# Tunnel inspection robot: product brief

**Who needs it**
- Contractors and councils inspect sewers, culverts and tunnels that people shouldn't enter.
- They need a small four-wheeled robot that drives in, films and comes back.
- We sell it through dealers, who also repair it with hand tools.

**Market and volume**
- 100 robots a year. Premium product: reliability and image come before price, but tooling must pay back.

**Size and handling**
- At most 410 mm long, 370 mm wide and 340 mm high, ready to work.
- 4 kg with its battery.
- One person carries it by one hand. Design load on the grip: 125 N.

**Driving**
- At least 0.7 m/s on the flat, slopes of 25°, and turns on the spot.
- At least 45 mm of clearance under the belly, which will hit stones.
- Crosses puddles, and floats where the water is deeper.
- Works 300 m into a tunnel with no cable behind it.

**Filming**
- The camera looks all round without ever having to unwind, and at least 80° up and down.
- 9,000 lm in short bursts, with steady light for driving.
- A standard action-camera clip at the front carries 0.3 kg.

**Power**
- Two hours at a mean of 37 W.
- 14.8 V battery, to suit the dealers' chargers, and under 100 Wh so that it may fly as hand luggage.
- The user changes it on site, without tools and without opening the sealed body.

**Environment**
- Outdoor and wet, -20 to 40 °C.

**Our shop**
- We are a small robot builder and assemble by hand.
- The tooling budget covers one small mould at most.

## Design

## What the tunnel asks of the machine

The mass target is 4 kg. My piece-by-piece estimate comes to 4.6 kg, so I size everything for 4.6 kg, or 45 N.

- **25° slope:** 45 N × sin 25° × 0.078 m = 1.5 N m over all wheels. If the front pair loses grip, each rear wheel needs 0.74 N m.
- **Turn on the spot:** with a friction of 0.8, scrub resists with 0.8 × 45 × 0.095 = 3.42 N m. Each wheel then pushes 3.42 / (4 × 0.1285) = 6.65 N, or 0.52 N m.
- **Hard landing or roll-over:** 3 g on one point, 135 N.
- **Water:** every opening below deck level is sealed, and the hull alone must carry the weight.

## Main choices

| Question | Chosen | Rejected, and why |
|---|---|---|
| Drive | One gearmotor per wheel | One motor per side: it needs 1.04 N m in a turn, against 0.8 N m rated |
| Battery place | Tunnel on the deck | Inside the hull: each change would open a seal |
| Pan | Hollow spindle with slip ring | Cable loop with end stops: it has to unwind |
| Camera support | Drum held at both ends | One arm: a single bearing pair takes every knock overhung |
| Hull | Printed resin | Moulded: a large tool for 100 a year |

The battery's place costs stability. I estimate the centre of mass at 120 mm above the ground and 8 mm behind the middle, so the robot rears at about 36°. The controller ramps starts and stops, and eases off as its inertial sensor nears 30°.

## Width comes from the motors

Each 37 mm gearmotor is 72.5 mm long with its encoder. Two lie end to end with 15 mm between them, which leads to a hull 172 mm wide. With 75 mm tyres outside it, the robot is 332 mm wide.

The motor's shaft lies 7 mm off the gearbox's middle. I put the gearbox above the shaft, so its underside is 66.5 mm above the ground. The other way up it would be at 52.5 mm, below the hull's floor at 56 mm. The skid plate's underside is at 54.3 mm.

The tyres are bought model-truck tyres, 156 mm across. At 100 rpm they give 0.82 m/s.

## Keeping wheel loads off the gearbox

Each motor bolts to an aluminium carrier with its own 8 mm stub axle on two 8 × 16 × 5 bearings. A two-flat dog drives the axle through a slot, so the motor carries torque only.

The rim is deeply dished, which brings the tyre's middle to 6.5 mm outside the outer bearing's centre. With 135 N on one wheel that bearing sees 135 × 19.5 / 13 = 203 N, against a static rating of about 600 N for this size. A sideways blow of 135 N at the tread is worse: 135 × 78 / 13 = 810 N on each bearing, above that rating.

An O-ring seals the carrier to the hull, a lip seal runs on the axle, and the motor's screws have seals under their heads.

## A turret that never unwinds

The spindle runs in two 25 × 37 × 7 bearings in a housing through the deck. A slip ring sits in its bore, and a cable gland closes its top round four leads.

A servo without end stops drives it 1:1 by toothed belt. At its 1.5 N m peak the belt pulls 1.5 / 0.0191 = 79 N, so a box of ribs, 28 mm deep with the deck's plate, ties servo and housing together under the deck. A magnetic ring on the spindle's pulley gives the true angle.

The camera drum weighs about 0.14 kg. Even 10 mm off balance it needs only 0.014 N m, and the tilt servo is rated at 0.13 N m. It turns 90° up and down.

## Light and its heat

Six lamps of four LEDs give 24 × 420 = 10,080 lm. Each takes 4 × 2.85 V × 0.9 A = 10.3 W, or 62 W in all, so full light is a boost.

Pads in the lamp pods lead heat to aluminium spreaders inside bow and stern. The two turret lamps have spreaders in the arms. A thermistor on each board lets the controller dim before the plastic softens.

## Pieces, materials and processes

| Pieces | Material | Process and what it asks |
|---|---|---|
| Hull, deck | Resin, painted | Stereolithography: dense walls, bonded brass inserts |
| Yoke, covers, drum, handle, battery tunnel, belt guard | PA12 | Powder printing: no supports; bearing seats reamed; drum tested for leaks |
| Rims (400 a year) | PA6 | Injection moulding, the one tool: draft, even walls, two slides |
| Carriers, hubs, heat sink | 6061-T6 | Milled in two set-ups |
| Spindle, housing, pivots, spacers | 6061-T6 | Turned; running diameters together |
| Stub axles, drive dogs | 303 stainless | Turned and milled |
| Skid plate | 6061-T6 | Laser-cut, front bent to a wide radius |
| Heat spreaders, radio bracket | 1050-H14 | Laser-cut and bent |
| Gaskets | Closed-cell foam | Laser-cut |

Motors, servos, bearings, seals, camera, radio, aerials, slip ring and connectors are bought.

## Cables, assembly and service

Leads from the deck lie in loops, so it lifts 130 mm with its plugs in. The slip ring's four leads are clipped under the belt guard, clear of the belt.

1. Bond inserts, spreaders, skid plate and radio bracket to the hull.
2. Build the four drives on the bench and slide them in from outside.
3. Fit lamps, handle, tray and boards.
4. Build the turret, lower it into the deck's housing, then add pulleys, servo, belt and guard.
5. Lay the gasket, plug in and fit twelve deck screws. The 3 mm foam closes to 2 mm on hard stops.
6. Fit hubs, wheels, aerials and battery.

To change a drive, a dealer takes off the battery, wheel and hub, lifts the deck to unplug the lead, and undoes four carrier screws. The battery slides out over the rear tyre once a snap latch is pressed.

## Check against the brief

| Target | Verdict |
|---|---|
| 410 × 370 × 340 mm | Met: 371 × 332 × 300 mm, with handle and tilting drum |
| 4 kg | **Missed:** about 4.6 kg estimated, before the battery gets its watertight case. I see no cheap way to save 0.6 kg or more: will the buyer take the heavier robot? |
| Grip, 125 N | To be tested. The foot pries on its lower edge, so each of two screws sees about 150 N: 2 MPa round its insert. One-handed carrying isn't shown: the ring's opening is 2 × (27.5 − 5.5) = 44 mm, room for about two fingers, so it must be widened for a whole hand |
| 0.7 m/s | Met at the motors' rated speed: 0.82 m/s |
| 25° slope, turning | Met on torque with all four wheels gripping: with 0.3 kg on the clip, 0.40 N m on the slope and 0.55 in a turn, against 0.8. On the rear pair alone the slope takes 0.79 plus rolling drag, which leaves no margin for a long climb; grip to be tested |
| 45 mm clearance | Met: 54.3 mm. Stone hits on the 1.21 mm skid plate are to be tested |
| Floats | To be tested; 298 × 172 × 110 mm, less the slopes between the lamps, is about 5.5 l of hull for 4.6 kg |
| 300 m by radio | To be tested |
| Endless pan, 80° tilt | Met: endless, 90° each way |
| 9,000 lm bursts, steady light | To be tested: 10,080 lm by the LEDs' rating, less when they are hot; the steady level depends on the air's temperature |
| Clip, 0.3 kg | To be tested: 9 N at 3 g, about 40 mm off the adhesive, pulls at its edge with about 0.03 MPa |
| Two hours at 37 W | Met by calculation when new at 25 °C: 96.2 Wh × 0.93 / 37 W = 2.4 h. The battery needs replacing once wear takes 17% of its capacity. **Missed** when chilled through to -20 °C: about 1.6 to 1.8 h. Two hours would take at least 96.2 × 2 / 1.8 = 107 Wh, too much to fly: may a second battery, swapped in on site, make up the time? |
| 14.8 V, under 100 Wh | Met: 14.8 V × 6.5 Ah = 96.2 Wh |
| Battery change | Met: latch and plugs, no tools |
| Dealer repair | Partly met: drives and boards come out with screws and plugs. **Missed** for axle bearings, which need a press; so we sell spare carriers with axle, bearings, seal and hub pin fitted, and the dealer moves the motor over by its four screws. Lamps and turret seams must be cut from their silicone and sealed afresh, which is slow but takes only a knife |
| Wet, -20 to 40 °C | **Missed** for the battery, whose pack and plugs aren't watertight; the rest is to be tested |
| One small mould | Met in number: only the rim, 124 mm across and 67 mm deep. Whether the budget covers its tool, with two slides, needs a quote |
| Premium, tooling pays back | Not costed: the tool's price has to be set against printing 400 rims a year |

These weak spots stay open:

- The deck battery raises the centre of mass. On 25° the robot rears above 87 / 120 × cos 25° − sin 25° = 0.23 g, so the start ramps must stay below that.
- A sideways fall on one wheel can overload its bearings. The pair must sit over 135 × 78 / 600 = 17.6 mm apart, not 13, or be larger.
- The lamps' plugs are open and rely on grease. They must give way to sealed ones or be potted.
- In 40 °C air a hull lamp may hold only about 2 W steadily. If a trial drive in the dark finds that too dim, the pods need larger spreaders.

The gravest is the battery: pack and plugs sit outside the sealed hull, where a knock or water can start a lithium fire. The pack must get a hard, watertight case with a gas vent, and sealed power and balance plugs; this adds mass, and chargers need an adapter lead. With 2 mm walls the case widens the tunnel from 53 to 57 mm, but only 55 mm are free between the inlet and the middle rear deck screw. Which of the two moves, and which sealed plugs fit beside the turret, has still to be worked out.

The model that follows has none of this yet. The battery's case and plugs hold up its release, and so do the wider grip, the axle bearings and the lamps' plugs.

design.py (build123d, millimetres) builds the pieces and their assembly, and ends with product, the parts list, where each made piece names the folder of its shop programs. Its other words: bodies: what moves as one, the first standing still; joins: how the copies of a body hold; joints: a tree, each at 0 in the pose drawn; after: joints that move first; holds_by: the pair that keeps a setting, or hand, or load; couples: gears, screws, belts and cables; rolls: how it runs on the floor; cables: drawn only; order: each copy with the way it comes from, and how far; show: about six seconds of the product at work; along: threaded on before the wire is fixed; yearly: how many are made in a year; spec: the ratings, loads, sizes and flows of such a product; drives: what moves each axis; tools: tool points with their payload; tolerances: datums, sizes and fits that matter, by piece. Part 1 of 4:

FILE: design.py
"""Roview 2 tunnel inspection rover: four driven wheels, a watertight hull and a pan-tilt camera turret."""
import math
from copy import deepcopy
from functools import cache

from build123d import *

# The nose points to -y; +x is the rover's left side.

PAN_POSE = 7
TILT_POSE = 3

# ---- Tyres and rims (w runs along the axle from the tyre's middle)
TYRE_R = 78
AXLE_Y = 95
AXLE_Z = TYRE_R
TRACK = 257
LUG_H = 3
CROWN = (16, 1.2)  # half width of the carcass's crown, and how far it falls there
SIDEWALL = (35, 55)  # w and radius where the shoulder ends and the wall dishes in
TYRE_WALL = 1.5
LUGS = 20
RIB_W = 4
SHOULDER_LUG = [(17, -9), (20, -12), (23, -7.5), (26, -8), (29, -4.5), (40, -3.5), (40, 4), (28, 3), (23, 0)]  # w, along the tread
CENTRE_BLOCK = [(3.5, -8.5), (8.5, -4.5), (10.5, -7), (14, -4), (11, 0), (16, 4.5), (13, 7.5), (4.5, 0.5), (7, -2), (3.5, -4.5)]
BEAD_R = 45
BEAD_W = 26.5
RIM_WALL = 1.5  # of the barrel, where the dish meets it
RIM_DRAFT = 0.6  # degrees
RIM_LIP = (46.5, 1.5)  # radius, width
DISC_R = 62  # the rim's flat disc, which keeps grit from between tyre and hull
DISC_S = (9.5, 10.5)  # its faces at the edge, clear of the hull when the wheel leans in a skid turn
DISH_S = 42
DISH_T = 2
RIM_BOSS_R = 13
RIM_PLAY = 0.1  # at the floor of the hexagon's socket
RIM_HOLE = 5.3

# ---- Wheel drive (s runs outward along the axle from the gearbox's face)
MOTOR_X = 80
TYRE_S = TRACK / 2 - MOTOR_X
GEARBOX = (37, 26.5)  # 37 mm spur gearmotor: 6 mm D shaft, M3 on a 31 mm circle
MOTOR_CAN = (34.6, 31)
ENCODER_CAP = (34, 15)
MOTOR_OFF = 7
MOTOR_BOSS = (12, 6)
MOTOR_SHAFT = (6, 21, 5.5)  # diameter, length, over the flat
MOTOR_PCD = 31
MOTOR_SCREW_ANGLES = (30, 150, 210, 330)
FLANGE = (46, 5, 4.5)  # square, thickness, corner radius
FLANGE_KEY = 2  # so much taller on top: it enters its pocket one way only
FLANGE_PITCH = 37
NOSE_D = 20
CARRIER_L = 51.5
AXLE_BEARING = (8, 16, 5, 10.6)  # 688: bore, outside, width, over the inner ring
CARRIER_BORE = AXLE_BEARING[1]  # H7: the standing outer rings slide in, the turning inner rings are pressed on
AXLE_BEARING_S = (26.5, 39.5)
AXLE_SPACER = (AXLE_BEARING[0] + 0.1, 10.4, AXLE_BEARING_S[1] - AXLE_BEARING_S[0] - AXLE_BEARING[2])  # between the inner rings: inside, outside, length
AXLE_RING = (16.6, 13.1, 1.2)  # bore snap ring SB 16: groove, inside, thickness
AXLE_RING_S = (AXLE_BEARING_S[0] + AXLE_BEARING[2], AXLE_BEARING_S[1] - AXLE_RING[2])
AXLE_GROOVE_W = 1.3
AXLE_SEAL = (18, 5)  # shaft seal 8 x 18 x 5: outside, width
SEAL_TRACK_D = 7.96  # under the bearing seats, so that the bearings pass it without touching
AXLE_CLIP = (7.6, 0.8, 3.2, 1.5, 1.2, 2.4, 1.8)  # DIN 471 8 x 0.8: groove, thickness, lug, back, hole, lug width, gap
AXLE_CLIP_S = AXLE_BEARING_S[1] + AXLE_BEARING[2]
AXLE_CLIP_W = 0.9
AXLE_COLLAR = (14.5, 13, 25.5)  # diameter, from, to
AXLE_SLOT = (8.7, 22.5)  # it takes the drive dog, and leaves the motor free along and across the axle: width, floor
AXLE_SHOULDER_D = AXLE_SPACER[1]
DOG = (8.5, 9)  # across its flats, and where it begins; it ends flush with the motor's shaft
LEAD_IN = 0.5
MOTOR_PILOT = (MOTOR_BOSS[0] + 0.04, CARRIER_BORE - 0.04, 5)  # centres the motor's boss in the carrier: inside, outside, length
SET_SCREW = (4, 5)  # M4 x 5
SET_SCREW_S = (12.5, 17.5)
HUB_S = (52.5, 53.5, 60.5)  # back, mouth of the rim's socket, end
HUB_AF = 17
HUB_SLOT = 3.1  # open toward the back: the wheel nut draws its floor onto the pin
PIN = (3, 16, 54.5)  # diameter, length, place
PIN_SINK = 3.6  # the seal's lip passes over the hole
AXLE_THREAD = (5, 60, 63, 72.5)  # M5: shoulder, start of the thread, end
RIM_WEB = 3
CORD = 2  # O-rings in a face
CORD_GROOVE = (2.8, 1.55)  # width, depth

# ---- Hull
HULL_X = 86
FLOOR_Z = 56
DECK_Z = 166
RIM_Y = 122
BELLY_Y = 121
BELLY_R = 12
BILGE_R = 6
HULL_WALL = 2.5
NOSE = dict(way=-1, y=168, lip=132, pod=154, wire=151)  # end face, underside of the lip, top of the lamp pods, wire hole
TAIL = dict(way=1, y=166, lip=139, pod=161, wire=156)
LIP_H = 3
POD_X = 54
POD_CROWN = 2
POD_EDGE_R = 2.5
END_EDGE_R = 1.5  # above the lamps
TAIL_BLEND = 2  # between the tail's slope and its pods
POD_WIRE_BACK = 12
PANEL = (105, 52, 1.2)
DECK_X = 83
DECK_Y = 119
DECK_T = 3
DECK_R = 3
PLAY = 0.3  # between printed pieces
GASKET_T = 3  # closed-cell foam, soft enough not to bow the deck between its screws
GASKET_GAP = 2
LEDGE = (4.5, 3.5)  # width, thickness
LEDGE_Z = DECK_Z - DECK_T - GASKET_GAP
DECK_BOSS_R = 5.5
DECK_STOP_D = 5.6
DECK_SCREWS = [(s * 76.5, y) for s in (-1, 1) for y in (-111, -62, 3, 54, 111)] + [(0, -111), (0, 111)]  # none lies under the battery
RIB = (2, 3.5)
RIB_YS = (-45, 0, 45)
SKID = (156, 113, 1.21)  # the plate under the floor takes the stones, and gives the radio's heat to the air: width, its rear end, thickness
SKID_NOSE = 18  # it is bent round the belly's front corner, and reaches so far up the bow
SKID_R = 6
SKID_BOND = 0.5  # of elastic adhesive, in which resin and aluminium grow apart
SKID_LANDS = (6, 120, 100)  # six on the floor set that thickness: diameter, pitch across and along it
SKID_PIPS = (5, (-45, 45))  # on the floor, in a hole and a slot of the plate: diameter, places along it
FLOOR_WINDOW = (80, 16, 96)  # for the thermal pad between the radio's bracket and the skid plate: width, length, place
DECK_RIB = (2.5, 28, 8)  # a box round the pan housing carries the belt's pull and the turret's knocks to the deck's screws: thickness, depth there and at the ends
DECK_RIB_X = 24
DECK_RIB_END = (70, 104)
INSERT = (4, 6)  # brass, M3
INSERT_HOLE = (4.1, 7.5)  # bonded into resin
INSERT_BOSS = (8.5, 9.5)
M3_CLEAR = 3.4
M3_SINK = 6.9
SUNK = (M3_SINK - 6.72) / 2  # an ISO 10642 head lies so far under the face
TAP_PILOT = 1.7  # for 2.2 mm screws in nylon
TAP_CLEAR = 2.5
TAP_HEAD = 4.7
BUTTON_AT = (61, -106)
BUTTON = (12, 14, 7, 18)  # thread, head diameter and height, depth
AERIAL_AT = (72, 41)
SMA_D = 6.35  # SMA socket, 1/4-36
SMA_Z = (3, 8, 13)  # the aerial's plug begins, the socket ends, the plug ends
PANEL_NUT_T = 2
AERIAL = (8.5, 20, 95)  # diameter, height of the knuckle, length of the whip
AERIAL_SPLAY = 13
INLET_AT = (49.5, 46)
XT60 = (15.6, 8.2, 7.2)  # XT60 plug: length, width, pin pitch
INLET_FLANGE = (33, 13, 1.5, 25)  # length, width, thickness, screw pitch
INLET_DEPTH = 14
PLUG_GRIP_H = 30  # the battery's plug stands clear of the aerial, for two fingertips
INLET_GASKET = (1.5, 1)  # foam: thickness, depth of its recess
VENT_AT = (-52, -40)

# ---- Battery tunnel, handle, nose mount
TUNNEL_X = 67
TUNNEL_Y = 80.5
TUNNEL_W = 53
TUNNEL_H = 35.5
TUNNEL_SIDE = 4.6
TUNNEL_ROOF = 2
TUNNEL_POCKETS = (2.4, 3, [(0, 54), (-48, 22)])  # inside each side wall, between its screws: depth, margin, places and lengths
TUNNEL_TAB = (9, 8, 19)  # the battery's balance plug is parked in it: length, how far it stands out, height
BALANCE_PLUG = (6, 4.2, 12.5)  # JST XH, five ways
BALANCE_GRIP = (17, 6, 17)
BALANCE_AT = (TUNNEL_X, TUNNEL_W / 2 + 4.3, TUNNEL_H / 2 + 2)
TUNNEL_SCREWS = [(x, s * (TUNNEL_W - TUNNEL_SIDE) / 2) for x in (-32, 32) for s in (-1, 1)]
SCREW_SEAL = (2.2, 1.6, 5.8, 1.25)  # O-ring round each of them: bore, cord, recess diameter and depth
BATTERY = (145, 43, 31.5)  # four high-energy pouch cells; the end with the leads stands out of the mouth, to the deck's edge
LATCH = (23, 15, 1.8, 2.2)  # a leaf from the back wall, along the battery: length to its barb, width, thickness, how far its barb reaches over the battery
LATCH_ROOM = 1.6  # behind the leaf
LATCH_TIP = 6  # past the battery's end
PUSH_HOLE = 20  # in the closed end, for a finger
BATTERY_PAD = (14, 10, 4)  # soft closed-cell foam, one in the roof and one in the closed end
PAD_GAP = 2.8
BATTERY_X = -TUNNEL_X + TUNNEL_ROOF + PAD_GAP + BATTERY[0] / 2
BATTERY_END = BATTERY_X + BATTERY[0] / 2
HANDLE_AT = 25  # down the tail's slope
HANDLE_FOOT = (104, 22, 5)
HANDLE_SCREW_X = 45.5
HANDLE_RING_R = 27.5
HANDLE_BAR_D = 11
HANDLE_RISE = 32  # from the foot to the ring's centre
HANDLE_LEAN = 22  # toward the tail
HANDLE_WEB = [(0, 82, 14), (HANDLE_RISE + 6, 59, 5)]  # up the ring's plane: width, thickness
MOUNT = (43, 49, 2.5)  # action-camera base

# ---- Lamps (u runs from the LEDs to the socket)
LAMP = (30, 17, 0.8)
LAMP_R = 2
LAMP_PLATE_T = 1.52
LAMP_X = 69
LED_SIZE = (5, 5, 0.8)
LEDS = [(u, v) for u in (-8.4, -2) for v in (-3.2, 3.2)]
LAMP_SOCKET = (7.6, 9.9, 5.5, 11)  # JST PH, side entry: length, width, height, place
LAMP_PLUG_U = 18.5
LAMP_SCREWS = [(-12.6, -6.7), (12.6, 6.7)]
LAMP_HOLE = 1.8
LAMP_PILOT = (1.25, 6.5)  # in the nylon arms
LAMP_BUSH = (1.6, 2.6, 4)  # brass, bonded into the resin pods: thread, diameter, length
HEAT_WINDOW = (13, 10)  # behind each pod's lamp, for a thermal pad
WALL_PAD_T = 3  # thermal pads in the windows of pods and floor
SPREADER = (136, 74, 1.52)  # bedded on the inside of bow and stern: width, length, thickness
SPREADER_TAB = (17, 17)  # one rises behind each lamp: width, length
SPREADER_SHOULDER = (18, 10)  # the strip that carries the tabs, down from their bend
SPREADER_BEND_R = 2
FIN = (49, 7, 1.21)  # in each arm, the spreader for its lamp: width, height of its lower end, thickness
FIN_TAB = (21, 17.5)  # lies in the seat, under the lamp: width, length
FIN_WINDOW = (15, 65, 107)  # passes the tilt servo and its lead: width, from, to
FIN_SCREW_Z = 11
FIN_BEND_R = 1.5
LEAD = 2.5  # thin cable of two to four cores
GROMMET = (6.9, LEAD + 0.05, 9, 1)  # slit, to go round the finished lead: shank, bore, flange, its thickness
GROMMET_HOLE = 6.5  # passes the lead's small plug, and squeezes the grommet shut

# ---- Turret (z from the deck's top, on the pan axis)
PAN_Y = -29.5
FOOT_R = 78
FOOT_Z = 2
FOOT_TOP = 4.5
CREASE_Z = 42
CREASE_R = 8  # between the foot's slopes and the arms
FOOT_EDGE_R = 4
ARM_R = 33
TILT_Z = 99
SEAM_X = 63
SHOULDER = (17, 22)  # elliptical rounding of the arms' outer edges: across, deep
GAP = [(0, 36, 40), (15, 37.3, 41.5), (30, 40.5, 45), (45, 43, 50.5), (60, 41.8, 57), (75, 39.2, 63), (90, 38, 63.5)]  # the U: angle below the tilt axis, radius at the waist and at the faces
CHANNEL = (12.5, 25, 7)  # down the foot's slope: half widths at floor and top, depth
YOKE_WALL = 2
DRAIN = (3, 55)  # four holes in the foot's floor: diameter, radius
COLLAR_R = 26.5
COLLAR_X = 29.5
COLLAR_DIMPLES = (4, 2, 33, (40, 95))  # on the right collar: diameter, depth, x, degrees up from the front
SEAT_X = 52
SEAT_TILT = 35
SEAT_R = 31.5
SEAT = (32, 18, 7.5)
ARM_WIRE_X = 50
ARM_WIRE_Z = 92
COVER_SCREWS = [(s * y, z) for s in (-1, 1) for y, z in ((28.5, 93), (28.5, 68), (28.5, 43), (35, 6.5))] + [(0, TILT_Z + 28.5)]
COVER_BOSS_R = 3.3
COVER_GRIP = 2.5
TONGUE = (1.2, 1.6)
FIN_X = SEAM_X - TONGUE[1] - PLAY  # each arm's spreader hangs just inside the cover's tongue

# ---- Pan joint (z from the deck's top)
PAN_BEARING = (25, 37, 7, 28.8)  # 6805
PAN_BEARING_Z = (-36, -8.5)
PAN_RING = (38, 33.4, 1.5)  # bore snap ring SB 37
PAN_GROOVE_W = 1.6
PAN_SEAL = (28, 40, 7)
PAN_SEAL_DEPTH = 7.3
HOUSING_D = 42
HOUSING_Z = (-38, 9)
HOUSING_FLANGE = (62, 3, 55)  # diameter, thickness, screw circle
HOUSING_COLLAR_D = 46
HOUSING_LIP_D = 33
SPACER_L = PAN_BEARING_Z[1] - PAN_BEARING_Z[0] - PAN_BEARING[2]
OUTER_SPACER = (HOUSING_LIP_D + 0.5, PAN_BEARING[1] - 0.2)  # between the bearings' outer rings: inside, outside
INNER_SPACER = (PAN_BEARING[0] + 0.3, 28)  # and between their inner rings
SPACER_BAND = (OUTER_SPACER[0] - 0.5, 1.2, 3.5)  # keeps the inner one in the middle until the spindle comes: diameter, from, to
SKIRT = (35, 14)  # the recess in the turret's foot: radius, height
CAP_HEAD = {1.6: 3, 2: 3.8, 3: 5.5}  # ISO 4762
SPINDLE_FLANGE = (50, 3, 40)
SPINDLE_PILOT = (24, 4)
SPINDLE_BORE = 15.5  # takes the slip ring
SPINDLE_END = -66
SPINDLE_D = 24.99  # g6: the turret slides into its bearings by hand
SPINDLE_FLAT = (11.3, -42)  # from the axis, up to
PAN_CLIP = (23.9, 1.2, 4.4, 3, 2, 4, 4.2)  # DIN 471 25 x 1.2
PAN_CLIP_W = 1.5
BELT_PITCH = 3  # HTD 3M
BELT_TEETH = 75
BELT_W = 9
BELT_BACK = 0.8
BELT_LAND = 0.38
BELT_TOOTH = [(0.35, 1.15), (0.65, 0.94), (0.88, 0.55), (1.1, 0)]
PULLEY_TEETH = 40
PULLEY_R = PULLEY_TEETH * BELT_PITCH / (2 * math.pi)
TOOTH_ANGLE = 360 / PULLEY_TEETH
PULLEY_GROOVE = (2, 1.35)
PULLEY_FLANGE = (42, 1.2)
PULLEY_Z = (-62.3, -49.8)
PULLEY_HUB_D = 28.6
PULLEY_COLLAR_D = 36
PULLEY_SCREW = (3, 6, -47)  # M3 x 6, and its place: it takes the play out of the flat
PULLEY_NUT = (5.5, 2.4, 14.3)  # ISO 4032 M3: across flats, height, its seat from the axis
PULLEY_WEB = 4.5
BELT_C = (BELT_TEETH - PULLEY_TEETH) * BELT_PITCH / 2
PAN_SERVO = dict(case=(40.4, 20), end=10.1, down=26.7, up=10, ears=54.5, holes=[(x, y) for x in (-34.85, 14.65) for y in (-5, 5)], hole=M3_CLEAR, collar=(13, 1.6), spline=5.9, lead=0)
EAR_T = 2.5
HORN = (20, 13.6, 17.1, 14)  # disc diameter, from, to, screw circle
PAN_SERVO_Z = PULLEY_Z[1] + HORN[2]
SERVO_PLATE = (60, 57, 4.76)
SERVO_PLATE_WAIST = (30, 33)  # between its ends, which carry both servo and posts: length, width
SERVO_PLATE_Z = PAN_SERVO_Z - EAR_T - SERVO_PLATE[2]  # the servo goes in from above, output first, so its lead passes no window
SERVO_PLATE_X = PAN_SERVO["end"] - PAN_SERVO["case"][0] / 2
SERVO_POSTS = [(SERVO_PLATE_X + x, y) for x in (-24, 24) for y in (-DECK_RIB_X, DECK_RIB_X)]
SERVO_SLOT = 3  # of travel, to tighten the belt
SERVO_LEAD = (2, 3.2, 3.2, 4.5)  # the sleeve in which a servo's lead leaves its far end: length, width, height, place above the bottom
GUARD = (22.5, 1.5, -64.3, -47)  # round belt and pulleys: inside radius, wall, floor, top
GUARD_SCREWS = [(s * 29.5, DECK_RIB_X + 1) for s in (-1, 1)]
CLIP = (20, -81.5, 3)  # under the guard, one for each lead from the slip ring: radius, height, width
MAGNET_RING = (37, -44, -39)  # diameter, from, to
READER = (20, 12, 6)
READER_AT = (0, -25.5, -44.5)
READER_SCREWS = [(x, -1.5) for x in (-6.5, 6.5)]
SLIP_RING = (15.4, -60, -24)  # capsule, bonded into the spindle against a shoulder: diameter, from, to
SLIP_SHAFT = (12, 10, -69)  # stands still in the guard's fork: diameter, across its flats, its end
FORK = (2, 0.4)  # thickness, and its play round the shaft, so that it puts no load on the slip ring's bearings
GLAND = (16, 1.5, 8)  # cable gland M16 x 1.5 in the spindle's top: thread, pitch, length
GLAND_HEAD = (19, 4, 20)  # across flats, height of its hexagon, and of its cap
GLAND_CORE = GLAND[0] - GLAND[1]
GLAND_DEPTH = 10  # of the spindle's thread
SPINDLE_TOP = SKIRT[1] + SPINDLE_PILOT[1]
SERVO_PLUG = (9, 28, 7)  # joins the tilt servo's lead to the slip ring's
SERVO_PLUG_AT = (27, 0, SKIRT[1] + 3)
LEAD_CIRCLE = 3.2  # the leads stand on this radius in gland and slip ring
TURRET_LEADS = {"tilt servo": (45, LEAD), "camera": (135, 4), "lamp right": (225, LEAD), "lamp left": (315, LEAD)}  # angle, diameter

# ---- Tilt joint (x from the drum's middle)
TILT_BEARING = (10, 15, 4, 11.6)  # F6700, sealed
TILT_BEARING_FLANGE = (16.5, 0.8)
TILT_SEAT_D = TILT_BEARING[1] - 0.03
TILT_BEARING_X = 30
TILT_BOSS = (22, TILT_BEARING_X + TILT_BEARING[2] - TILT_BEARING_FLANGE[1])  # diameter, and the face for the bearing's flange
TILT_SEAL = (10, 2, 13, 25.1, 27.8)  # between pivot and drum, which turn together: bore, cord, groove diameter, from, to
PIVOT_X = (19, 22, 24.15)  # inner end, neck from, to
PIVOT_NOSE_D = 9.96  # it slides through the bearing
PIVOT_NECK = 8.4
PIVOT_BORE = 6  # passes the camera's micro plug
PIVOT_SHOULDER = (11.4, 37)  # diameter, to
PIVOT_TONGUE = (5, 21.6)  # of the driven pivot: across its flats, and the place of the screw that clamps it to the drum
PIVOT_FLANGE = (20, 41)  # diameter, face
PIVOT_PILOT = (3, 1.2)  # centres the horn
TILT_SERVO = dict(case=(22.8, 12.2), end=6.1, down=15.9, up=6.8, ears=32.3, holes=[(-19.2, 0), (8.6, 0)], hole=2.3, collar=(11.6, 4), spline=4.8, lead=4)
TILT_SERVO_X = 57
TILT_HORN = (5.5, 9.5, 18, 2.2)  # width, tail, reach, thickness
TILT_HORN_HUB = (7, 4.8, 1.8)  # diameter, height, floor of its spline
TILT_HORN_SCREWS = [(s * 7, 0) for s in (-1, 1)]
M2_CLEAR = 2.2
TILT_POST = (17, 114, 6.4)  # radius, angle from upright, diameter
BRACKET_T = 3
BRACKET_X = TILT_SERVO_X - EAR_T - BRACKET_T  # the servo goes in from outside, output first
BRACKET_BOSS = (4.6, 7.5)  # for the servo's screws

# ---- Camera drum (about the tilt axis, the lens toward -y)
DRUM_R = 28
DRUM_X = 29
DRUM_WALL = 1.8
DRUM_LIP = (1.2, 2.5, 0.15)  # inside the seam, it locates the halves and holds their sealant: thickness, lap, play
DRUM_VENT = (2, 11, -13)  # in the right end, behind a membrane: diameter, y, z
VENT_GROOVE = (4, 0.8)  # drains it: width, depth
VENT = (10, 0.4)  # the membrane
PAD_EDGE_R = 1
DRUM_BLEND = 1.5  # round the foot of the face and the pads
DRUM_HUB_R = 9.5
FACE_Y = 29.5
FACE_W = 22
FACE_DROP = 22
FACE_EDGE = 0.8
LENS_BLEND = (14.5, 6)  # a cone from the face down to the drum: radius at its foot, height
PORT = (24, 8, 6.6, 1.2)  # the drum is tested for leaks here, and a sealing screw shuts it: x, degrees below the lens, boss diameter and height
BEZEL = (16.5, 14.4, 10.5, 2)  # outside, spigot, opening, height
GLASS = (12, 1)
GLASS_Z = 0.7
BEZEL_DEPTH = 1
LENS_GASKET = (2, 1.4)  # foam between lens and bezel shuts the window off from the drum's air: thickness, gap
RANGE_Z = -15
RANGE_SLOT = (9, 4)
RANGEFINDER = (14, 7, 8)
RANGE_WINDOW_T = 1
TOP_PAD = (33, 22, 31)
CARD_STEPS = [(28, 14, 0.6), (23, 7.6, 3.6), (17, 4, 10)]  # length, width, depth
CARD_CAP = (0.4, 1.3, 9)  # oversize, and the strip on top: thickness, how far its end runs on as a pull tab
CARD_BEAD = (0.4, 1.3)  # at each end of the cap, in a groove: height, width
CARD_HOLDER = (15, 3)
CARD_COLLAR = (24, 12, 21)  # round it, inside the drum: length, width, its underside
CARD_GASKET = (3, 2.1, 3, 22.2)  # foam that shuts the card's well off from the drum: width, width as squeezed, thickness, its underside
CHIN_PAD = (23, 14, 32)
HUMP = (36, 32, 33)  # the camera's heat sink
HUMP_R = (6, 4)  # its corners, and the edge of its face
HUMP_SEAT = (22, 2)  # y of its flat on the drum, and the wall under it
HUMP_WINDOW = (27, 15, 1)
HUMP_SLOTS = (10, 2.8, 1.6, 4)  # between its fins: count, pitch, width, depth
HUMP_STEM = (20, 16)  # reaches in to the camera
HUMP_SCREWS = [(s * 14, s * 11) for s in (-1, 1)]
HUMP_THREAD = (5, 6)  # M3: depth of thread and hole
THIN_PAD = (1, 0.8)  # thermal pads behind camera and radio: thickness, gap
DRUM_SCREWS = [(x, z) for x in (-22, 22) for z in (-26.5, 26.5)]
DRUM_LUG = (3.3, 9, 3)  # radius, length in front and behind the seam
CAMERA = (28, 20, 26)
CAMERA_Y = -10
CAMERA_PLATE = (37, 1.6)
CAMERA_SCREWS = [(x, z) for x in (-16.2, 16.2) for z in (-10, 10)]
STEM_Y = CAMERA_Y + CAMERA[1] + THIN_PAD[1]
MICRO_PLUG = (3, 5, 2.8)  # JST SH, in its socket: how far it stands out, width, thickness
LENS = (14, 11.6)  # M12 x 0.5 lens: barrel, nose

# ---- Boards
TRAY = (124, 132, 1.52)
TRAY_Z = 66
TRAY_WINDOWS = [(0, 34, 44, 50), (0, -38, 44, 42), (47, 0, 24, 36), (-47, 0, 24, 36)]  # x, y, length, width
TRAY_SCREWS = [(x, y) for x in (-44, 44) for y in (-61, 61)]
STANDOFF = (4.2, 6)
BOARD = (124, 120, 1.6)
BOARD_Z = TRAY_Z + STANDOFF[1]
BOARD_TOP = BOARD_Z + BOARD[2]
BOARD_HOLES = [(x, y) for x in (-57, 57) for y in (-55, 55)] + [(-22, -8), (22, -8)]
BOARD_HOLE = 3.2
BRIDGE_AT = (38, 37)
THERMAL_PAD = (22, 14, 5)
CONTROLLER = (54, 42, 1.6)
CONTROLLER_Y = 23
CONTROLLER_HOLES = [(0, -16.5), (0, 16.5)]
HEADER = (5.08, 25.4, 11)
HEADER_X = 22
RADIO = (79, 30, 15)
RADIO_AT = 45  # down the stern
RADIO_BRACKET = (80, 30, 1.52)  # carries the radio clear of the stern, and takes its heat to the floor: width, length of its foot, thickness
RADIO_EARS = (100, 12)  # width, length
RADIO_GAP = 3  # between the bracket and the lamps' spreader
RADIO_TAPE = (60, 10)  # steadies it there
RADIO_SOCKETS = {"camera": (-24, 5), "supply": (0, 7), "left aerial": (33, 2.5), "right aerial": (-33, 2.5)}  # x, width
RADIO_SCREW_X = 44
SOCKET_SIZES = {**{f"XH{n}": (2.4 + 2.5 * n, 5.75, 9.8) for n in (2, 3, 4, 5)}, "PB3": (5.5, 3.2, 5.5), "VH6": (23.7, 8.5, 16.5), "XT60": (*XT60[:2], 24)}  # with their plugs
SOCKET_PINS = {**{f"XH{n}": (n, 2.5, 1) for n in (2, 3, 4, 5)}, "PB3": (3, 1.25, 0.5), "VH6": (6, 3.96, 1.7), "XT60": (2, XT60[2], 4.5)}  # count, pitch, hole
SOCKETS = {  # on the power board, and each sort of load has a kind of its own: kind, x, y, angle
    "battery": ("XT60", 54, 14, 270),  # its square end, the plus pole, lies toward the fuse
    "button": ("XH2", 18, -53, 0),
    "front left": ("VH6", 38, -52, 0), "rear left": ("VH6", 38, 52, 180), "front right": ("VH6", -38, -52, 0), "rear right": ("VH6", -38, 52, 180),
    "nose left": ("PB3", 56.5, -42, 90), "nose right": ("PB3", -56.5, -42, 90), "tail left": ("PB3", 56.5, 42, 90), "tail right": ("PB3", -56.5, 42, 90),
    "lamp left": ("PB3", 14, -31.5, 0), "lamp right": ("PB3", 0, -54, 0),
    "tilt servo": ("XH3", 38, 10, 0), "pan servo": ("XH3", 36, PAN_Y + BELT_C, 90),
    "radio": ("XH5", 0, 53, 0), "pan encoder": ("XH4", -18, -54.5, 0),
}

LOW = (Align.CENTER, Align.CENTER, Align.MIN)
HIGH = (Align.CENTER, Align.CENTER, Align.MAX)
SUB = Mode.SUBTRACT


# ======== Places and plain bodies that several pieces share

def polar(r, angle):
    return r * math.cos(math.radians(angle)), r * math.sin(math.radians(angle))


MOTOR_SCREWS = [(x, MOTOR_OFF + y) for x, y in (polar(MOTOR_PCD / 2, a) for a in MOTOR_SCREW_ANGLES)]
FLANGE_SCREWS = [(i * FLANGE_PITCH / 2, MOTOR_OFF + j * FLANGE_PITCH / 2) for i in (-1, 1) for j in (-1, 1)]
HOUSING_SCREWS, SPINDLE_SCREWS, HORN_SCREWS = ([polar(d / 2, 45 + 90 * k) for k in range(4)] for d in (HOUSING_FLANGE[2], SPINDLE_FLANGE[2], HORN[3]))
TILT_POSTS = [polar(TILT_POST[0], s * TILT_POST[1]) for s in (-1, 1)]
WHEELS = {"front left": (1, -1), "rear left": (1, 1), "front right": (-1, -1), "rear right": (-1, 1)}
PODS = {"nose left": (NOSE, 1), "nose right": (NOSE, -1), "tail left": (TAIL, 1), "tail right": (TAIL, -1)}


def axle_plane(side, end):
    """On a gearbox's face: z runs out along the axle, y is up."""
    return Plane((side * MOTOR_X, end * AXLE_Y, AXLE_Z), x_dir=(0, side, 0), z_dir=(side, 0, 0))


def slope_length(end):
    return math.hypot(end["y"] - RIM_Y, DECK_Z - end["lip"] - LIP_H)


def slope_plane(end, down):
    """On the sloping face between the pods of nose or tail, so far down from its top edge; z points out."""
    top, foot = Vector(0, end["way"] * RIM_Y, DECK_Z), Vector(0, end["way"] * end["y"], end["lip"] + LIP_H)
    fall = (foot - top).normalized()
    return Plane(top + fall * down, x_dir=(1, 0, 0), z_dir=(0, -end["way"] * fall.Z, abs(fall.Y)))


def pod_plane(end, side):
    """The lamp's seat on a pod; x runs toward the rover's middle."""
    return Plane((side * LAMP_X, end["way"] * end["y"], (end["lip"] + end["pod"]) / 2), x_dir=(-side, 0, 0), z_dir=(0, end["way"], 0))


def pod_wire_plane(end, side):
    return Plane((side * POD_X, end["way"] * (end["y"] - POD_WIRE_BACK), end["wire"]), z_dir=(-side, 0, 0))


def end_lean(end):
    """How far bow or stern leans out."""
    return math.degrees(math.atan2(end["y"] - BELLY_Y, end["lip"] - FLOOR_Z))


def floor_angle(end):
    """How far bow or stern rises from the floor."""
    return 90 - end_lean(end)


def spreader_plane(end):
    """On the inside of bow or stern, where it meets the pods' end wall: y runs up it, z points in."""
    c, s = polar(1, end_lean(end))
    return Plane((0, end["way"] * (end["y"] - HULL_WALL), end["lip"] + HULL_WALL * (1 - c) / s), x_dir=(end["way"], 0, 0), z_dir=(0, -end["way"] * c, s))


def skid_plane():
    """Under the skid plate, at the corner where it bends up: y runs to the nose."""
    below = SKID_BOND + SKID[2]
    return Plane((0, -BELLY_Y - below * math.tan(math.radians(floor_angle(NOSE) / 2)), FLOOR_Z - below), x_dir=(-1, 0, 0))


def radio_rise():
    """From the corner of the radio's bracket, on the floor, up to the radio's middle."""
    stern = spreader_plane(TAIL)
    return (stern.from_local_coords((0, -RADIO_AT, SPREADER[2] + RADIO_GAP)).Z - FLOOR_Z - HULL_WALL) / stern.y_dir.Z


def fin_plane(side):
    """On the outer face of an arm's spreader, at the corner where its tab bends in: y points out of the lamp's seat, z into the arm."""
    seat = seat_plane(side)
    return Plane(seat.origin + Vector(side * (FIN_X - SEAT_X), 0, 0), x_dir=side * seat.x_dir, z_dir=(-side, 0, 0))


def seat_plane(side):
    """The lamp's seat on top of an arm; x runs down toward the wire's hole."""
    c, s = polar(1, SEAT_TILT)
    return Plane((side * SEAT_X, -c * SEAT_R, TILT_Z + s * SEAT_R), x_dir=(0, -s, -c), z_dir=(0, -c, s))


def arm_wire_plane(side):
    return Plane((side * ARM_WIRE_X, -ARM_R, ARM_WIRE_Z), z_dir=(0, -1, 0))


def arm_plane(side, x=0):
    """Square to the tilt axis: z runs outward, x is up."""
    return Plane((side * x, 0, TILT_Z), x_dir=(0, 0, 1), z_dir=(side, 0, 0))


def turned(outline):
    """A body of revolution about z through (radius, z) corners."""
    with BuildPart() as body:
        with BuildSketch(Plane.XZ):
            with BuildLine():
                Polyline(outline, close=True)
            make_face()
        revolve(axis=Axis.Z)
    return body.part


def ring(inside, outside, z0, z1):
    return turned([(inside / 2, z0), (outside / 2, z0), (outside / 2, z1), (inside / 2, z1)])


def flange_outline(grow):
    """The carrier's flange, grown by so much."""
    with BuildSketch() as flange:
        with Locations((0, MOTOR_OFF + FLANGE_KEY / 2)):
            RectangleRounded(FLANGE[0] + 2 * grow, FLANGE[0] + FLANGE_KEY + 2 * grow, FLANGE[2] + min(grow, PLAY))
    return flange.sketch


def plate(length, width, thickness, radius, holes=(), hole=0):
    """A flat piece with rounded corners, on z = 0."""
    with BuildPart() as flat:
        with BuildSketch():
            RectangleRounded(length, width, radius)
            if holes:
                with Locations(holes):
                    Circle(hole / 2, mode=SUB)
        extrude(amount=thickness)
    return flat.part


# ======== Hull and deck

def hull_body(inset):
    """The hull's outer form, or the room inside it."""
    with BuildPart() as body:
        with BuildSketch(Plane.YZ) as side:
            with BuildLine():
                for end in (NOSE, TAIL):
                    way, middle = end["way"], ((RIM_Y + end["y"]) / 2, (DECK_Z + end["pod"]) / 2 + POD_CROWN * (DECK_Z - end["pod"]) / (DECK_Z - NOSE["pod"]))
                    Polyline((0, FLOOR_Z), (way * BELLY_Y, FLOOR_Z), (way * end["y"], end["lip"]), (way * end["y"], end["pod"]))
                    ThreePointArc((way * end["y"], end["pod"]), (way * middle[0], middle[1]), (way * RIM_Y, DECK_Z))
                Line((-RIM_Y, DECK_Z), (RIM_Y, DECK_Z))
            make_face()
            fillet([v for v in side.vertices() if abs(abs(v.X) - BELLY_Y) < 0.1], BELLY_R)
            if inset:
                offset(amount=-inset, kind=Kind.INTERSECTION)
        extrude(amount=HULL_X - inset, both=True)
        sides = lambda: [e for e in body.edges() if abs(abs(e.center().X) - HULL_X + inset) < 0.01]
        fillet([e for e in sides() if e.center().Z < NOSE["lip"]], BILGE_R - inset)
        if not inset:
            fillet([e for e in sides() if e.center().Z > NOSE["pod"]], POD_EDGE_R)
        for end in (NOSE, TAIL):
            with Locations(slope_plane(end, slope_length(end) / 2).offset(-inset - PANEL[2] * bool(inset))):
                Box(2 * (POD_X + inset), 2 * slope_length(end), 40, align=LOW, mode=SUB)
        if not inset:
            fillet([e for e in body.edges().filter_by(Axis.X) for end in (NOSE, TAIL) if math.dist((e.center().Y, e.center().Z), (end["way"] * end["y"], end["pod"])) < 0.6], END_EDGE_R)
            fillet([e for e in body.edges().filter_by(GeomType.LINE) if abs(abs(e.center().X) - POD_X) < 0.01 and e.center().Y > 0 and e.length > 30], TAIL_BLEND)
    return body.part


def make_hull():
    wall = HULL_X - HULL_WALL
    with BuildPart() as room:
        add(hull_body(HULL_WALL))
        with Locations((0, 0, LEDGE_Z - LEDGE[1])):  # the ledge, and the way in
            Box(2 * HULL_X, 2 * RIM_Y + 4, 20, align=LOW, mode=SUB)
        with BuildSketch(Plane.XY.offset(LEDGE_Z)):
            RectangleRounded(2 * (DECK_X - LEDGE[0]), 2 * (DECK_Y - LEDGE[0]), DECK_R)
        extrude(amount=-2 * LEDGE[1])
        with Locations([(x, y, LEDGE_Z) for x, y in DECK_SCREWS]):
            Cylinder(DECK_BOSS_R, INSERT_BOSS[1], align=HIGH, mode=SUB)
        with BuildSketch(Plane.XZ) as frame:  # ribs across floor and sides
            with Locations((0, FLOOR_Z)):
                Rectangle(2 * HULL_X, DECK_Z - FLOOR_Z, align=(Align.CENTER, Align.MIN))
            with Locations((0, FLOOR_Z + HULL_WALL + RIB[1])):
                RectangleRounded(2 * (wall - RIB[1]), 2 * DECK_Z, BILGE_R, align=(Align.CENTER, Align.MIN), mode=SUB)
        rib = extrude(amount=RIB[0] / 2, both=True, mode=Mode.PRIVATE)
        with Locations([(0, y, 0) for y in RIB_YS]):
            add(rib, mode=SUB)
        with Locations([(x, y, TRAY_Z) for x, y in TRAY_SCREWS]):
            Cylinder(INSERT_BOSS[0] / 2, TRAY_Z - FLOOR_Z, align=HIGH, mode=SUB)
        for place in WHEELS.values():  # the wall steps in behind each carrier
            with BuildSketch(axle_plane(*place).offset(-HULL_WALL - 1)):
                add(flange_outline(HULL_WALL + 2))
            extrude(amount=10, mode=SUB)
            with Locations(axle_plane(*place)), Locations(FLANGE_SCREWS):
                Cylinder(INSERT_BOSS[0] / 2, INSERT_BOSS[1], align=HIGH, mode=SUB)
        with Locations(slope_plane(TAIL, HANDLE_AT)), GridLocations(2 * HANDLE_SCREW_X, 0, 2, 1):
            Cylinder(INSERT_BOSS[0] / 2 + 1, INSERT_BOSS[1], align=HIGH, mode=SUB)
        with Locations([pod_plane(*pod) for pod in PODS.values()]), Locations(LAMP_SCREWS):
            Box(7, 7, LAMP_BUSH[2] + 3, align=HIGH, mode=SUB)
    with BuildPart() as hull:
        add(hull_body(0))
        add(room.part, mode=SUB)
        with BuildSketch(Plane.XY.offset(LEDGE_Z)):
            RectangleRounded(2 * (DECK_X + PLAY), 2 * (DECK_Y + PLAY), DECK_R + PLAY)
        extrude(amount=10, mode=SUB)
        for place in WHEELS.values():  # carrier pocket, O-ring seat, way in for the motor
            with BuildSketch(axle_plane(*place)):
                add(flange_outline(PLAY))
            extrude(amount=10, mode=SUB)
            with Locations(axle_plane(*place)), Locations((0, MOTOR_OFF)):
                CounterBoreHole(GEARBOX[0] / 2 + PLAY, GEARBOX[0] / 2 + CORD_GROOVE[0], CORD_GROOVE[1], depth=12)
        with Locations([place for _, place in hull_inserts()]):
            Cylinder(INSERT_HOLE[0] / 2, INSERT_HOLE[1] - 0.5, align=HIGH, mode=SUB)
        with Locations([pod_plane(*pod) for pod in PODS.values()]):
            Box(*HEAT_WINDOW, HULL_WALL + 1, align=HIGH, mode=SUB)
            with Locations(LAMP_SCREWS):
                Cylinder(LAMP_BUSH[1] / 2 + 0.05, LAMP_BUSH[2] + 1, align=HIGH, mode=SUB)
        with Locations([pod_wire_plane(*pod) for pod in PODS.values()]):
            Cylinder(GROMMET_HOLE / 2, HULL_WALL + 1, align=HIGH, mode=SUB)
        with BuildSketch(slope_plane(NOSE, slope_length(NOSE) / 2)):
            RectangleRounded(PANEL[0] + 2 * PLAY, PANEL[1] + 2 * PLAY, 1 + PLAY)
        extrude(amount=-PANEL[2], mode=SUB)
        with BuildSketch(Plane.XY.offset(FLOOR_Z)), Locations((0, FLOOR_WINDOW[2])):
            RectangleRounded(*FLOOR_WINDOW[:2], 2)
        extrude(amount=HULL_WALL, mode=SUB)
        with Locations([(0, y, FLOOR_Z) for y in SKID_PIPS[1]]):
            Cylinder(SKID_PIPS[0] / 2, SKID_BOND + SKID[2] - 0.2, align=HIGH)
        with Locations((0, 0, FLOOR_Z)), GridLocations(*SKID_LANDS[1:], 2, 3):
            Cylinder(SKID_LANDS[0] / 2, SKID_BOND, align=HIGH)
    return hull.part


def hull_inserts():
    """What each insert of the hull holds, and its place."""
    return ([("deck", Pos(x, y, LEDGE_Z)) for x, y in DECK_SCREWS] + [("tray", Pos(x, y, TRAY_Z)) for x, y in TRAY_SCREWS]
            + [("handle", slope_plane(TAIL, HANDLE_AT).location * Pos(s * HANDLE_SCREW_X, 0)) for s in (-1, 1)]
            + [(name, axle_plane(*place).location * Pos(*at)) for name, place in WHEELS.items() for at in FLANGE_SCREWS])


def deck_inserts():
    """The same for the deck, from its top face."""
    over = Rot(X=180)
    return ([("housing", Pos(x, PAN_Y + y)) for x, y in HOUSING_SCREWS] + [("inlet", Pos(INLET_AT[0] + s * INLET_FLANGE[3] / 2, INLET_AT[1])) for s in (-1, 1)]
            + [("servo", Pos(y, PAN_Y + BELT_C - x, SERVO_PLATE_Z + SERVO_PLATE[2]) * over) for x, y in SERVO_POSTS]
            + [("guard", Pos(x, PAN_Y + y, GUARD[3]) * over) for x, y in GUARD_SCREWS])


def deck_rib(start, end):
    """A rib under the deck between two (x, y, depth)."""
    along = Vector(*end[:2]) - Vector(*start[:2])
    with BuildPart() as rib:
        with BuildSketch(Plane(start[:2], x_dir=along, z_dir=(along.Y, -along.X, 0))):
            Polygon((0, 0), (0, -start[2]), (along.length, -end[2]), (along.length, 0), align=None)
        extrude(amount=DECK_RIB[0] / 2, both=True)
    return rib.part


def deck_ribs():
    """Two run along the belt, through the servo's posts; two run across, to the nearest screws; a low one closes each end."""
    (_, deep, low), x, (side, end) = DECK_RIB, DECK_RIB_X, DECK_RIB_END
    front, rear, last = PAN_Y - x, PAN_Y + x, PAN_Y + BELT_C - SERVO_POSTS[0][0]
    screws = [y for _, y in DECK_SCREWS[1:3]]
    runs = [[(x, -end, low), (x, front, deep), (x, last, deep), (x, end, low)]] + [[(0, y, deep), (x, y, deep), (side, screw, low)] for y, screw in zip((front, rear), screws)]
    ribs = [deck_rib((s * a[0], *a[1:]), (s * b[0], *b[1:])) for run in runs for a, b in zip(run, run[1:]) for s in (-1, 1)]
    return ribs + [deck_rib((-x - 2, y, low), (x + 2, y, low)) for y in (-end, end)]

def make_deck():
    """Its top face lies on z = 0."""
    with BuildPart() as deck:
        with BuildSketch():
            RectangleRounded(2 * DECK_X, 2 * DECK_Y, DECK_R)
        extrude(amount=-DECK_T)
        with Locations(DECK_SCREWS):  # these land on the hull's bosses, and set the gasket's squeeze
            Cylinder(DECK_STOP_D / 2, DECK_T + GASKET_GAP, align=HIGH)
        add(deck_ribs())
        with Locations((0, PAN_Y)):
            Box(2 * DECK_RIB_X, 2 * DECK_RIB_X, INSERT_BOSS[1] + 2, align=HIGH)
        for _, place in [insert for insert in deck_inserts() if insert[0] != "housing"]:
            with Locations((place.position.X, place.position.Y)):
                Cylinder(INSERT_BOSS[0] / 2, max(-place.position.Z, INSERT_BOSS[1]), align=HIGH)
        with Locations((READER_AT[0], PAN_Y + READER_AT[1] + READER_SCREWS[0][1])):
            Box(READER[0], 7, -READER_AT[2] - READER[2], align=HIGH)
        with Locations([(READER_AT[0] + x, PAN_Y + READER_AT[1] + y, READER_AT[2] + READER[2]) for x, y in READER_SCREWS]):
            Cylinder(TAP_PILOT / 2, 8.5, align=LOW, mode=SUB)
        with Locations((0, PAN_Y)):
            CounterBoreHole(HOUSING_D / 2 + PLAY, HOUSING_D / 2 + CORD_GROOVE[0], CORD_GROOVE[1], depth=12)
        with Locations([place for _, place in deck_inserts()]):
            Cylinder(INSERT_HOLE[0] / 2, INSERT_HOLE[1], align=HIGH, mode=SUB)
        with Locations(DECK_SCREWS):
            CounterSinkHole(M3_CLEAR / 2, M3_SINK / 2, depth=6, counter_sink_angle=90)
        with Locations(BUTTON_AT):
            Hole(BUTTON[0] / 2 + 0.1, 6)
        with Locations([(s * AERIAL_AT[0], AERIAL_AT[1]) for s in (-1, 1)]):
            Hole(6.5 / 2, 6)
        with Locations([(x, TUNNEL_Y + y) for x, y in TUNNEL_SCREWS]):
            CounterBoreHole(TAP_CLEAR / 2, SCREW_SEAL[2] / 2, SCREW_SEAL[3], depth=6)
        with Locations(VENT_AT):
            Hole(1.5, 6)
        with Locations(INLET_AT):
            Box(XT60[0] + 2 * PLAY, XT60[1] + 2 * PLAY, 12, align=HIGH, mode=SUB)
        with BuildSketch(Pos(*INLET_AT)):  # the inlet gasket's recess leaves a stop round each bush
            SlotOverall(INLET_FLANGE[0] + 2 * PLAY, INLET_FLANGE[1] + 2 * PLAY)
            with GridLocations(INLET_FLANGE[3], 0, 2, 1):
                Circle(DECK_STOP_D / 2, mode=SUB)
        extrude(amount=-INLET_GASKET[1], mode=SUB)
    return deck.part


def make_inlet_gasket():
    with BuildPart() as gasket:
        with BuildSketch():
            RectangleRounded(INLET_FLANGE[3] - 1, INLET_FLANGE[1], 1.5)
            Rectangle(XT60[0] + 0.1, XT60[1] + 0.1, mode=SUB)
            with GridLocations(INLET_FLANGE[3], 0, 2, 1):
                Circle(DECK_STOP_D / 2 + 0.1, mode=SUB)
        extrude(amount=INLET_GASKET[0])
    return gasket.part


def gasket_outline():
    with BuildSketch() as gasket:
        RectangleRounded(2 * DECK_X - 1, 2 * DECK_Y - 1, DECK_R)
        RectangleRounded(2 * (DECK_X - LEDGE[0]), 2 * (DECK_Y - LEDGE[0]), DECK_R, mode=SUB)
        with Locations(DECK_SCREWS):
            Circle(DECK_BOSS_R)
            Circle(DECK_STOP_D / 2 + 0.2, mode=SUB)
    return gasket.sketch


def make_deck_gasket():
    with BuildPart() as gasket:
        extrude(gasket_outline(), amount=GASKET_T)
    return gasket.part


def make_nose_panel():
    return plate(*PANEL, 1)


def make_handle():
    """Its foot lies on z = 0; the ring leans toward +y, and a web flares from it into the foot."""
    lean = Rot(X=-HANDLE_LEAN)
    centre = lean * Pos(Z=HANDLE_RISE) * Rot(X=90) * Rot(Z=-90)
    with BuildPart() as handle:
        for up, width, thick in HANDLE_WEB:
            with BuildSketch(Plane(lean).offset(up)):
                RectangleRounded(width, thick, thick / 3)
        loft()
        with Locations(centre):
            Cylinder(HANDLE_RING_R, HANDLE_FOOT[1], mode=SUB)
            Torus(HANDLE_RING_R, HANDLE_BAR_D / 2)
        split(bisect_by=Plane.XY.offset(1))
        with BuildSketch():
            RectangleRounded(*HANDLE_FOOT[:2], 4)
        foot = extrude(amount=HANDLE_FOOT[2], mode=Mode.PRIVATE)
        add(foot.chamfer(1, None, foot.edges().group_by(Axis.Z)[-1]))
        with Locations([(s * HANDLE_SCREW_X, 0, HANDLE_FOOT[2]) for s in (-1, 1)]):
            CounterBoreHole(M3_CLEAR / 2, 3.2, 1)
    return handle.part


def make_battery_cover():
    """Open below and toward +x."""
    (arm, wide, thick, reach), (tab, proud, high) = LATCH, TUNNEL_TAB
    face, middle = TUNNEL_W / 2 - TUNNEL_SIDE, BALANCE_AT[2]
    with BuildPart() as tunnel:
        Box(2 * TUNNEL_X, TUNNEL_W, TUNNEL_H, align=LOW)
        fillet(tunnel.edges().filter_by(Axis.X).group_by(Axis.Z)[-1], 2.5)
        with BuildSketch(Plane.XZ.offset(-TUNNEL_W / 2)) as outline:  # the tab, flush with the mouth
            with Locations((TUNNEL_X - tab / 2, middle)):
                Rectangle(tab, high)
            fillet(outline.vertices().group_by(Axis.X)[0], 2.5)
        pad = extrude(amount=-proud, mode=Mode.PRIVATE)
        add(pad.fillet(1.5, pad.edges().group_by(Axis.Y)[-1].sort_by(Axis.X)[:-1]))
        with Locations((TUNNEL_ROOF, 0)):
            Box(2 * TUNNEL_X, TUNNEL_W - 2 * TUNNEL_SIDE, TUNNEL_H - TUNNEL_ROOF, align=LOW, mode=SUB)
        deep, margin, pockets = TUNNEL_POCKETS
        for x, length in pockets:
            with Locations((x, 0, margin)):
                Box(length, 2 * (face + deep), TUNNEL_H - TUNNEL_ROOF - 2 * margin, align=LOW, mode=SUB)
        with Locations(battery_pad_places()[0]):
            Box(BATTERY_PAD[0] + 2 * PLAY, BATTERY_PAD[1] + 2 * PLAY, BATTERY_PAD[2], align=LOW, mode=SUB)
        root, catch, tip, end = BATTERY_END - arm, BATTERY_END, BATTERY[1] / 2 - reach, BATTERY_END + LATCH_TIP
        with Locations((TUNNEL_X, face, middle)):
            Box(TUNNEL_X - root, thick + LATCH_ROOM, wide + 1.2, align=(Align.MAX, Align.MIN, Align.CENTER), mode=SUB)
        with BuildSketch(Plane.XY.offset(middle)):  # the leaf with its barb; its lead-in stands past the battery's end for a finger
            Polygon((root, face), (catch, face), (catch, tip), (catch + 1, tip), (end, face + 0.6), (end, face + thick), (root, face + thick), align=None)
        extrude(amount=wide / 2, both=True)
        with Locations(BALANCE_AT):
            Box(BALANCE_PLUG[0] + PLAY, BALANCE_PLUG[1] - 0.04, BALANCE_PLUG[2] - 0.04, align=(Align.MAX, Align.CENTER, Align.CENTER), mode=SUB)
        with Locations(Pos(-TUNNEL_X, 0, BATTERY[2] / 2) * Rot(Y=90)):
            Hole(PUSH_HOLE / 2, TUNNEL_ROOF)
        with Locations(TUNNEL_SCREWS):
            Cylinder(TAP_PILOT / 2, 8, align=LOW, mode=SUB)
    return tunnel.part


def battery_pad_places():
    """The roof's pad lies near the closed end, so that a short push frees the battery; the other holds it against the latch."""
    inner = TUNNEL_ROOF - TUNNEL_X
    return [Pos(inner + BATTERY_PAD[0], 0, BATTERY[2] + PAD_GAP) * Rot(X=180), Pos(inner, (PUSH_HOLE + BATTERY_PAD[1]) / 2 + 1, BATTERY[2] / 2) * Rot(Y=90)]


def make_battery_pad():
    return plate(*BATTERY_PAD, 2)


def make_tray():
    with BuildPart() as tray:
        add(plate(*TRAY, 6, TRAY_SCREWS, M3_CLEAR))
        with Locations(BOARD_HOLES):
            Hole(STANDOFF[0] / 2)
        for x, y, length, width in TRAY_WINDOWS:
            with BuildSketch(Pos(x, y)):
                RectangleRounded(length, width, 6)
            extrude(amount=TRAY[2], mode=SUB)
    return tray.part


def make_thermal_pad():
    return plate(*THERMAL_PAD, 2)


def make_power_board():
    with BuildPart() as board:
        add(plate(*BOARD, 3, BOARD_HOLES + [(x, CONTROLLER_Y + y) for x, y in CONTROLLER_HOLES], BOARD_HOLE))
        for kind, x, y, angle in SOCKETS.values():
            count, pitch, hole = SOCKET_PINS[kind]
            with Locations(Pos(x, y) * Rot(Z=angle)), GridLocations(pitch, 0, count, 1):
                Hole(hole / 2)
    return board.part


def make_controller_board():
    return plate(*CONTROLLER, 2, CONTROLLER_HOLES, BOARD_HOLE)


def make_lamp_board():
    return plate(*LAMP, LAMP_R, LAMP_SCREWS, LAMP_HOLE)


def make_lamp_heat_plate():
    return plate(*LAMP[:2], LAMP_PLATE_T, LAMP_R, LAMP_SCREWS, LAMP_HOLE)


def bent_sheet(outline, thick, tab, angle, radius):
    """Flat on z = 0 up to a corner on the x axis, from which a tab rises at this angle. The outline is seen square on to the flat."""
    (y, z), (c, s), box = polar(tab, angle), polar(1, angle), outline.bounding_box()
    inside = (-thick * (1 - c) / s, thick)
    with BuildPart() as sheet:
        with BuildSketch(Plane.YZ) as section:
            Polygon((box.min.Y - 1, 0), (0, 0), (y, z), (y - thick * s, z + thick * c), inside, (box.min.Y - 1, thick), align=None)
            fillet(section.vertices().sort_by_distance((0, 0))[0], radius + thick)
            fillet(section.vertices().sort_by_distance(inside)[0], radius)
        extrude(amount=box.size.X, both=True)
        extrude(outline, amount=tab + thick, dir=(0, 0, 1), mode=Mode.INTERSECT)
    return sheet.part


def spreader_outline(reach):
    """A heat spreader seen square on, with its tabs reaching so far past the corner."""
    (width, length, _), tab, (low, top) = SPREADER, SPREADER_TAB[0], SPREADER_SHOULDER
    outer, inner = LAMP_X + tab / 2, LAMP_X - tab / 2
    half = [(width / 2, -length), (width / 2, -low), (outer, -low), (outer, reach), (inner, reach), (inner, -top)]
    with BuildSketch() as flat:
        Polygon(half + [(-x, y) for x, y in half[::-1]], align=None)
        fillet([v for v in flat.vertices() if v.Y < 0], 3)
    return flat.sketch


def spreader(end):
    """It takes the heat of two lamps to a wall that air and spray cool."""
    return bent_sheet(spreader_outline(SPREADER_TAB[1]), SPREADER[2], SPREADER_TAB[1], end_lean(end), SPREADER_BEND_R)


def make_bow_spreader():
    return spreader(NOSE)


def make_stern_spreader():
    return spreader(TAIL)


def radio_screws():
    return [(s * RADIO_SCREW_X, -radio_rise()) for s in (-1, 1)]


def radio_bracket_outline(reach):
    with BuildSketch() as flat:
        with Locations((0, reach)):
            Rectangle(RADIO_BRACKET[0], reach + radio_rise() + RADIO[1] / 2, align=(Align.CENTER, Align.MAX))
        with Locations((0, -radio_rise())):
            Rectangle(*RADIO_EARS)
        fillet([v for v in flat.vertices() if v.Y < 0], 2)
        with Locations(radio_screws()):
            Circle(STANDOFF[0] / 2, mode=SUB)
    return flat.sketch


def make_radio_bracket():
    """The radio's seat lies on z = 0; the tab is its foot."""
    _, foot, thick = RADIO_BRACKET
    return bent_sheet(radio_bracket_outline(foot), thick, foot, floor_angle(TAIL), SPREADER_BEND_R)


def skid_outline(reach):
    (width, rear, _), (pip, places), corner = SKID, SKID_PIPS, skid_plane().origin.Y
    with BuildSketch() as flat:
        with Locations((0, reach)):
            RectangleRounded(width, reach + rear - corner, SKID_R, align=(Align.CENTER, Align.MAX))
        with Locations((0, corner - places[0])):
            SlotCenterToCenter(3, pip + 2 * PLAY, rotation=90, mode=SUB)
        with Locations((0, corner - places[1])):
            Circle(pip / 2 + 2 * PLAY, mode=SUB)
    return flat.sketch


def make_skid_plate():
    """Bedded all over in elastic adhesive, so that a dent lets no water in even where the resin behind it cracks."""
    with BuildPart() as skid:
        add(bent_sheet(skid_outline(SKID_NOSE), SKID[2], SKID_NOSE, floor_angle(NOSE), BELLY_R + SKID_BOND))
        fillet([e for e in skid.edges() if abs(e.length - SKID[2]) < 0.01 and e.center().Z > SKID_NOSE / 2], SKID_R)
    return skid.part


# ======== Wheel drive

def make_carrier():
    bore, (seal, deep) = CARRIER_BORE / 2, AXLE_SEAL
    with BuildPart() as carrier:
        extrude(flange_outline(0), amount=FLANGE[1])
        Cylinder(NOSE_D / 2, CARRIER_L, align=LOW)
        with Locations((0, 0, CARRIER_L)):
            CounterBoreHole(bore, seal / 2, deep)
        circles = carrier.edges().filter_by(GeomType.CIRCLE)
        chamfer([e for e in circles if abs(e.radius - bore) < 0.01], LEAD_IN)
        chamfer([e for e in carrier.edges().group_by(Axis.Z)[-1] if e.radius < NOSE_D / 2 - 0.1], 0.3)
        for s in carrier_grooves():
            with Locations((0, 0, s)):
                Cylinder(AXLE_RING[0] / 2, AXLE_GROOVE_W, align=LOW, mode=SUB)
        with Locations(MOTOR_SCREWS + FLANGE_SCREWS):
            Hole(M3_CLEAR / 2)
    return carrier.part


def carrier_grooves():
    """Where each snap ring's groove begins: their play lies between the rings."""
    return AXLE_RING_S[0], AXLE_BEARING_S[1] - AXLE_GROOVE_W


def axle_outline():
    """(radius, s) from the threaded end to the collar's back."""
    thread, shoulder, _, end = AXLE_THREAD
    collar, back, front = AXLE_COLLAR
    journal, track = AXLE_BEARING[0] / 2, SEAL_TRACK_D / 2
    return [(thread / 2 - 0.6, end), (thread / 2, end - 0.6), (thread / 2, shoulder), (track - 0.5, shoulder), (track, shoulder - 1.4), (track, AXLE_CLIP_S + 0.6), (journal, AXLE_CLIP_S + 0.3),
            (journal, AXLE_BEARING_S[0]), (AXLE_SHOULDER_D / 2, AXLE_BEARING_S[0]), (AXLE_SHOULDER_D / 2, front), (collar / 2 - 0.4, front), (collar / 2, front - 0.4), (collar / 2, back)]


def make_stub_axle():
    (collar, back, _), (slot, floor) = AXLE_COLLAR, AXLE_SLOT
    with BuildPart() as axle:
        add(turned([(0, AXLE_THREAD[3])] + axle_outline() + [(0, back)]))
        add(ring(AXLE_CLIP[0], collar, AXLE_CLIP_S, AXLE_CLIP_S + AXLE_CLIP_W), mode=SUB)
        with BuildSketch(Plane.XZ):
            half = [(slot / 2 + LEAD_IN, back), (slot / 2, back + LEAD_IN), (slot / 2, floor)]
            Polygon(half + [(-x, s) for x, s in half[::-1]], align=None)
        extrude(amount=collar, both=True, mode=SUB)
        with Locations([Pos(0, s * SEAL_TRACK_D / 2, PIN[2]) * Rot(X=-90 * s) for s in (-1, 1)]):
            CounterSinkHole(PIN[0] / 2, PIN_SINK / 2, SEAL_TRACK_D, counter_sink_angle=90)
    return axle.part


def make_drive_dog():
    """It stays on the motor's shaft, so that a motor is changed by its four screws."""
    (flats, start), collar, bore = DOG, AXLE_COLLAR[0], MOTOR_SHAFT[0] / 2
    with BuildPart() as dog:
        with BuildSketch(Plane.XY.offset(start)):
            Circle(collar / 2)
            Rectangle(flats, collar, mode=Mode.INTERSECT)
            Circle(bore, mode=SUB)
        extrude(amount=MOTOR_SHAFT[1] - start)
        chamfer([e for e in dog.edges().filter_by(GeomType.CIRCLE) if e.radius < bore + 0.1], 0.3)
        with Locations([Pos(Z=s) * Rot(X=-90) for s in SET_SCREW_S]):
            Cylinder(SET_SCREW[0] / 2, collar, align=LOW, mode=SUB)  # M4, on the motor shaft's flat
    return dog.part


def make_motor_pilot():
    return spacer_tube(*MOTOR_PILOT)


def make_axle_spacer():
    return spacer_tube(*AXLE_SPACER)
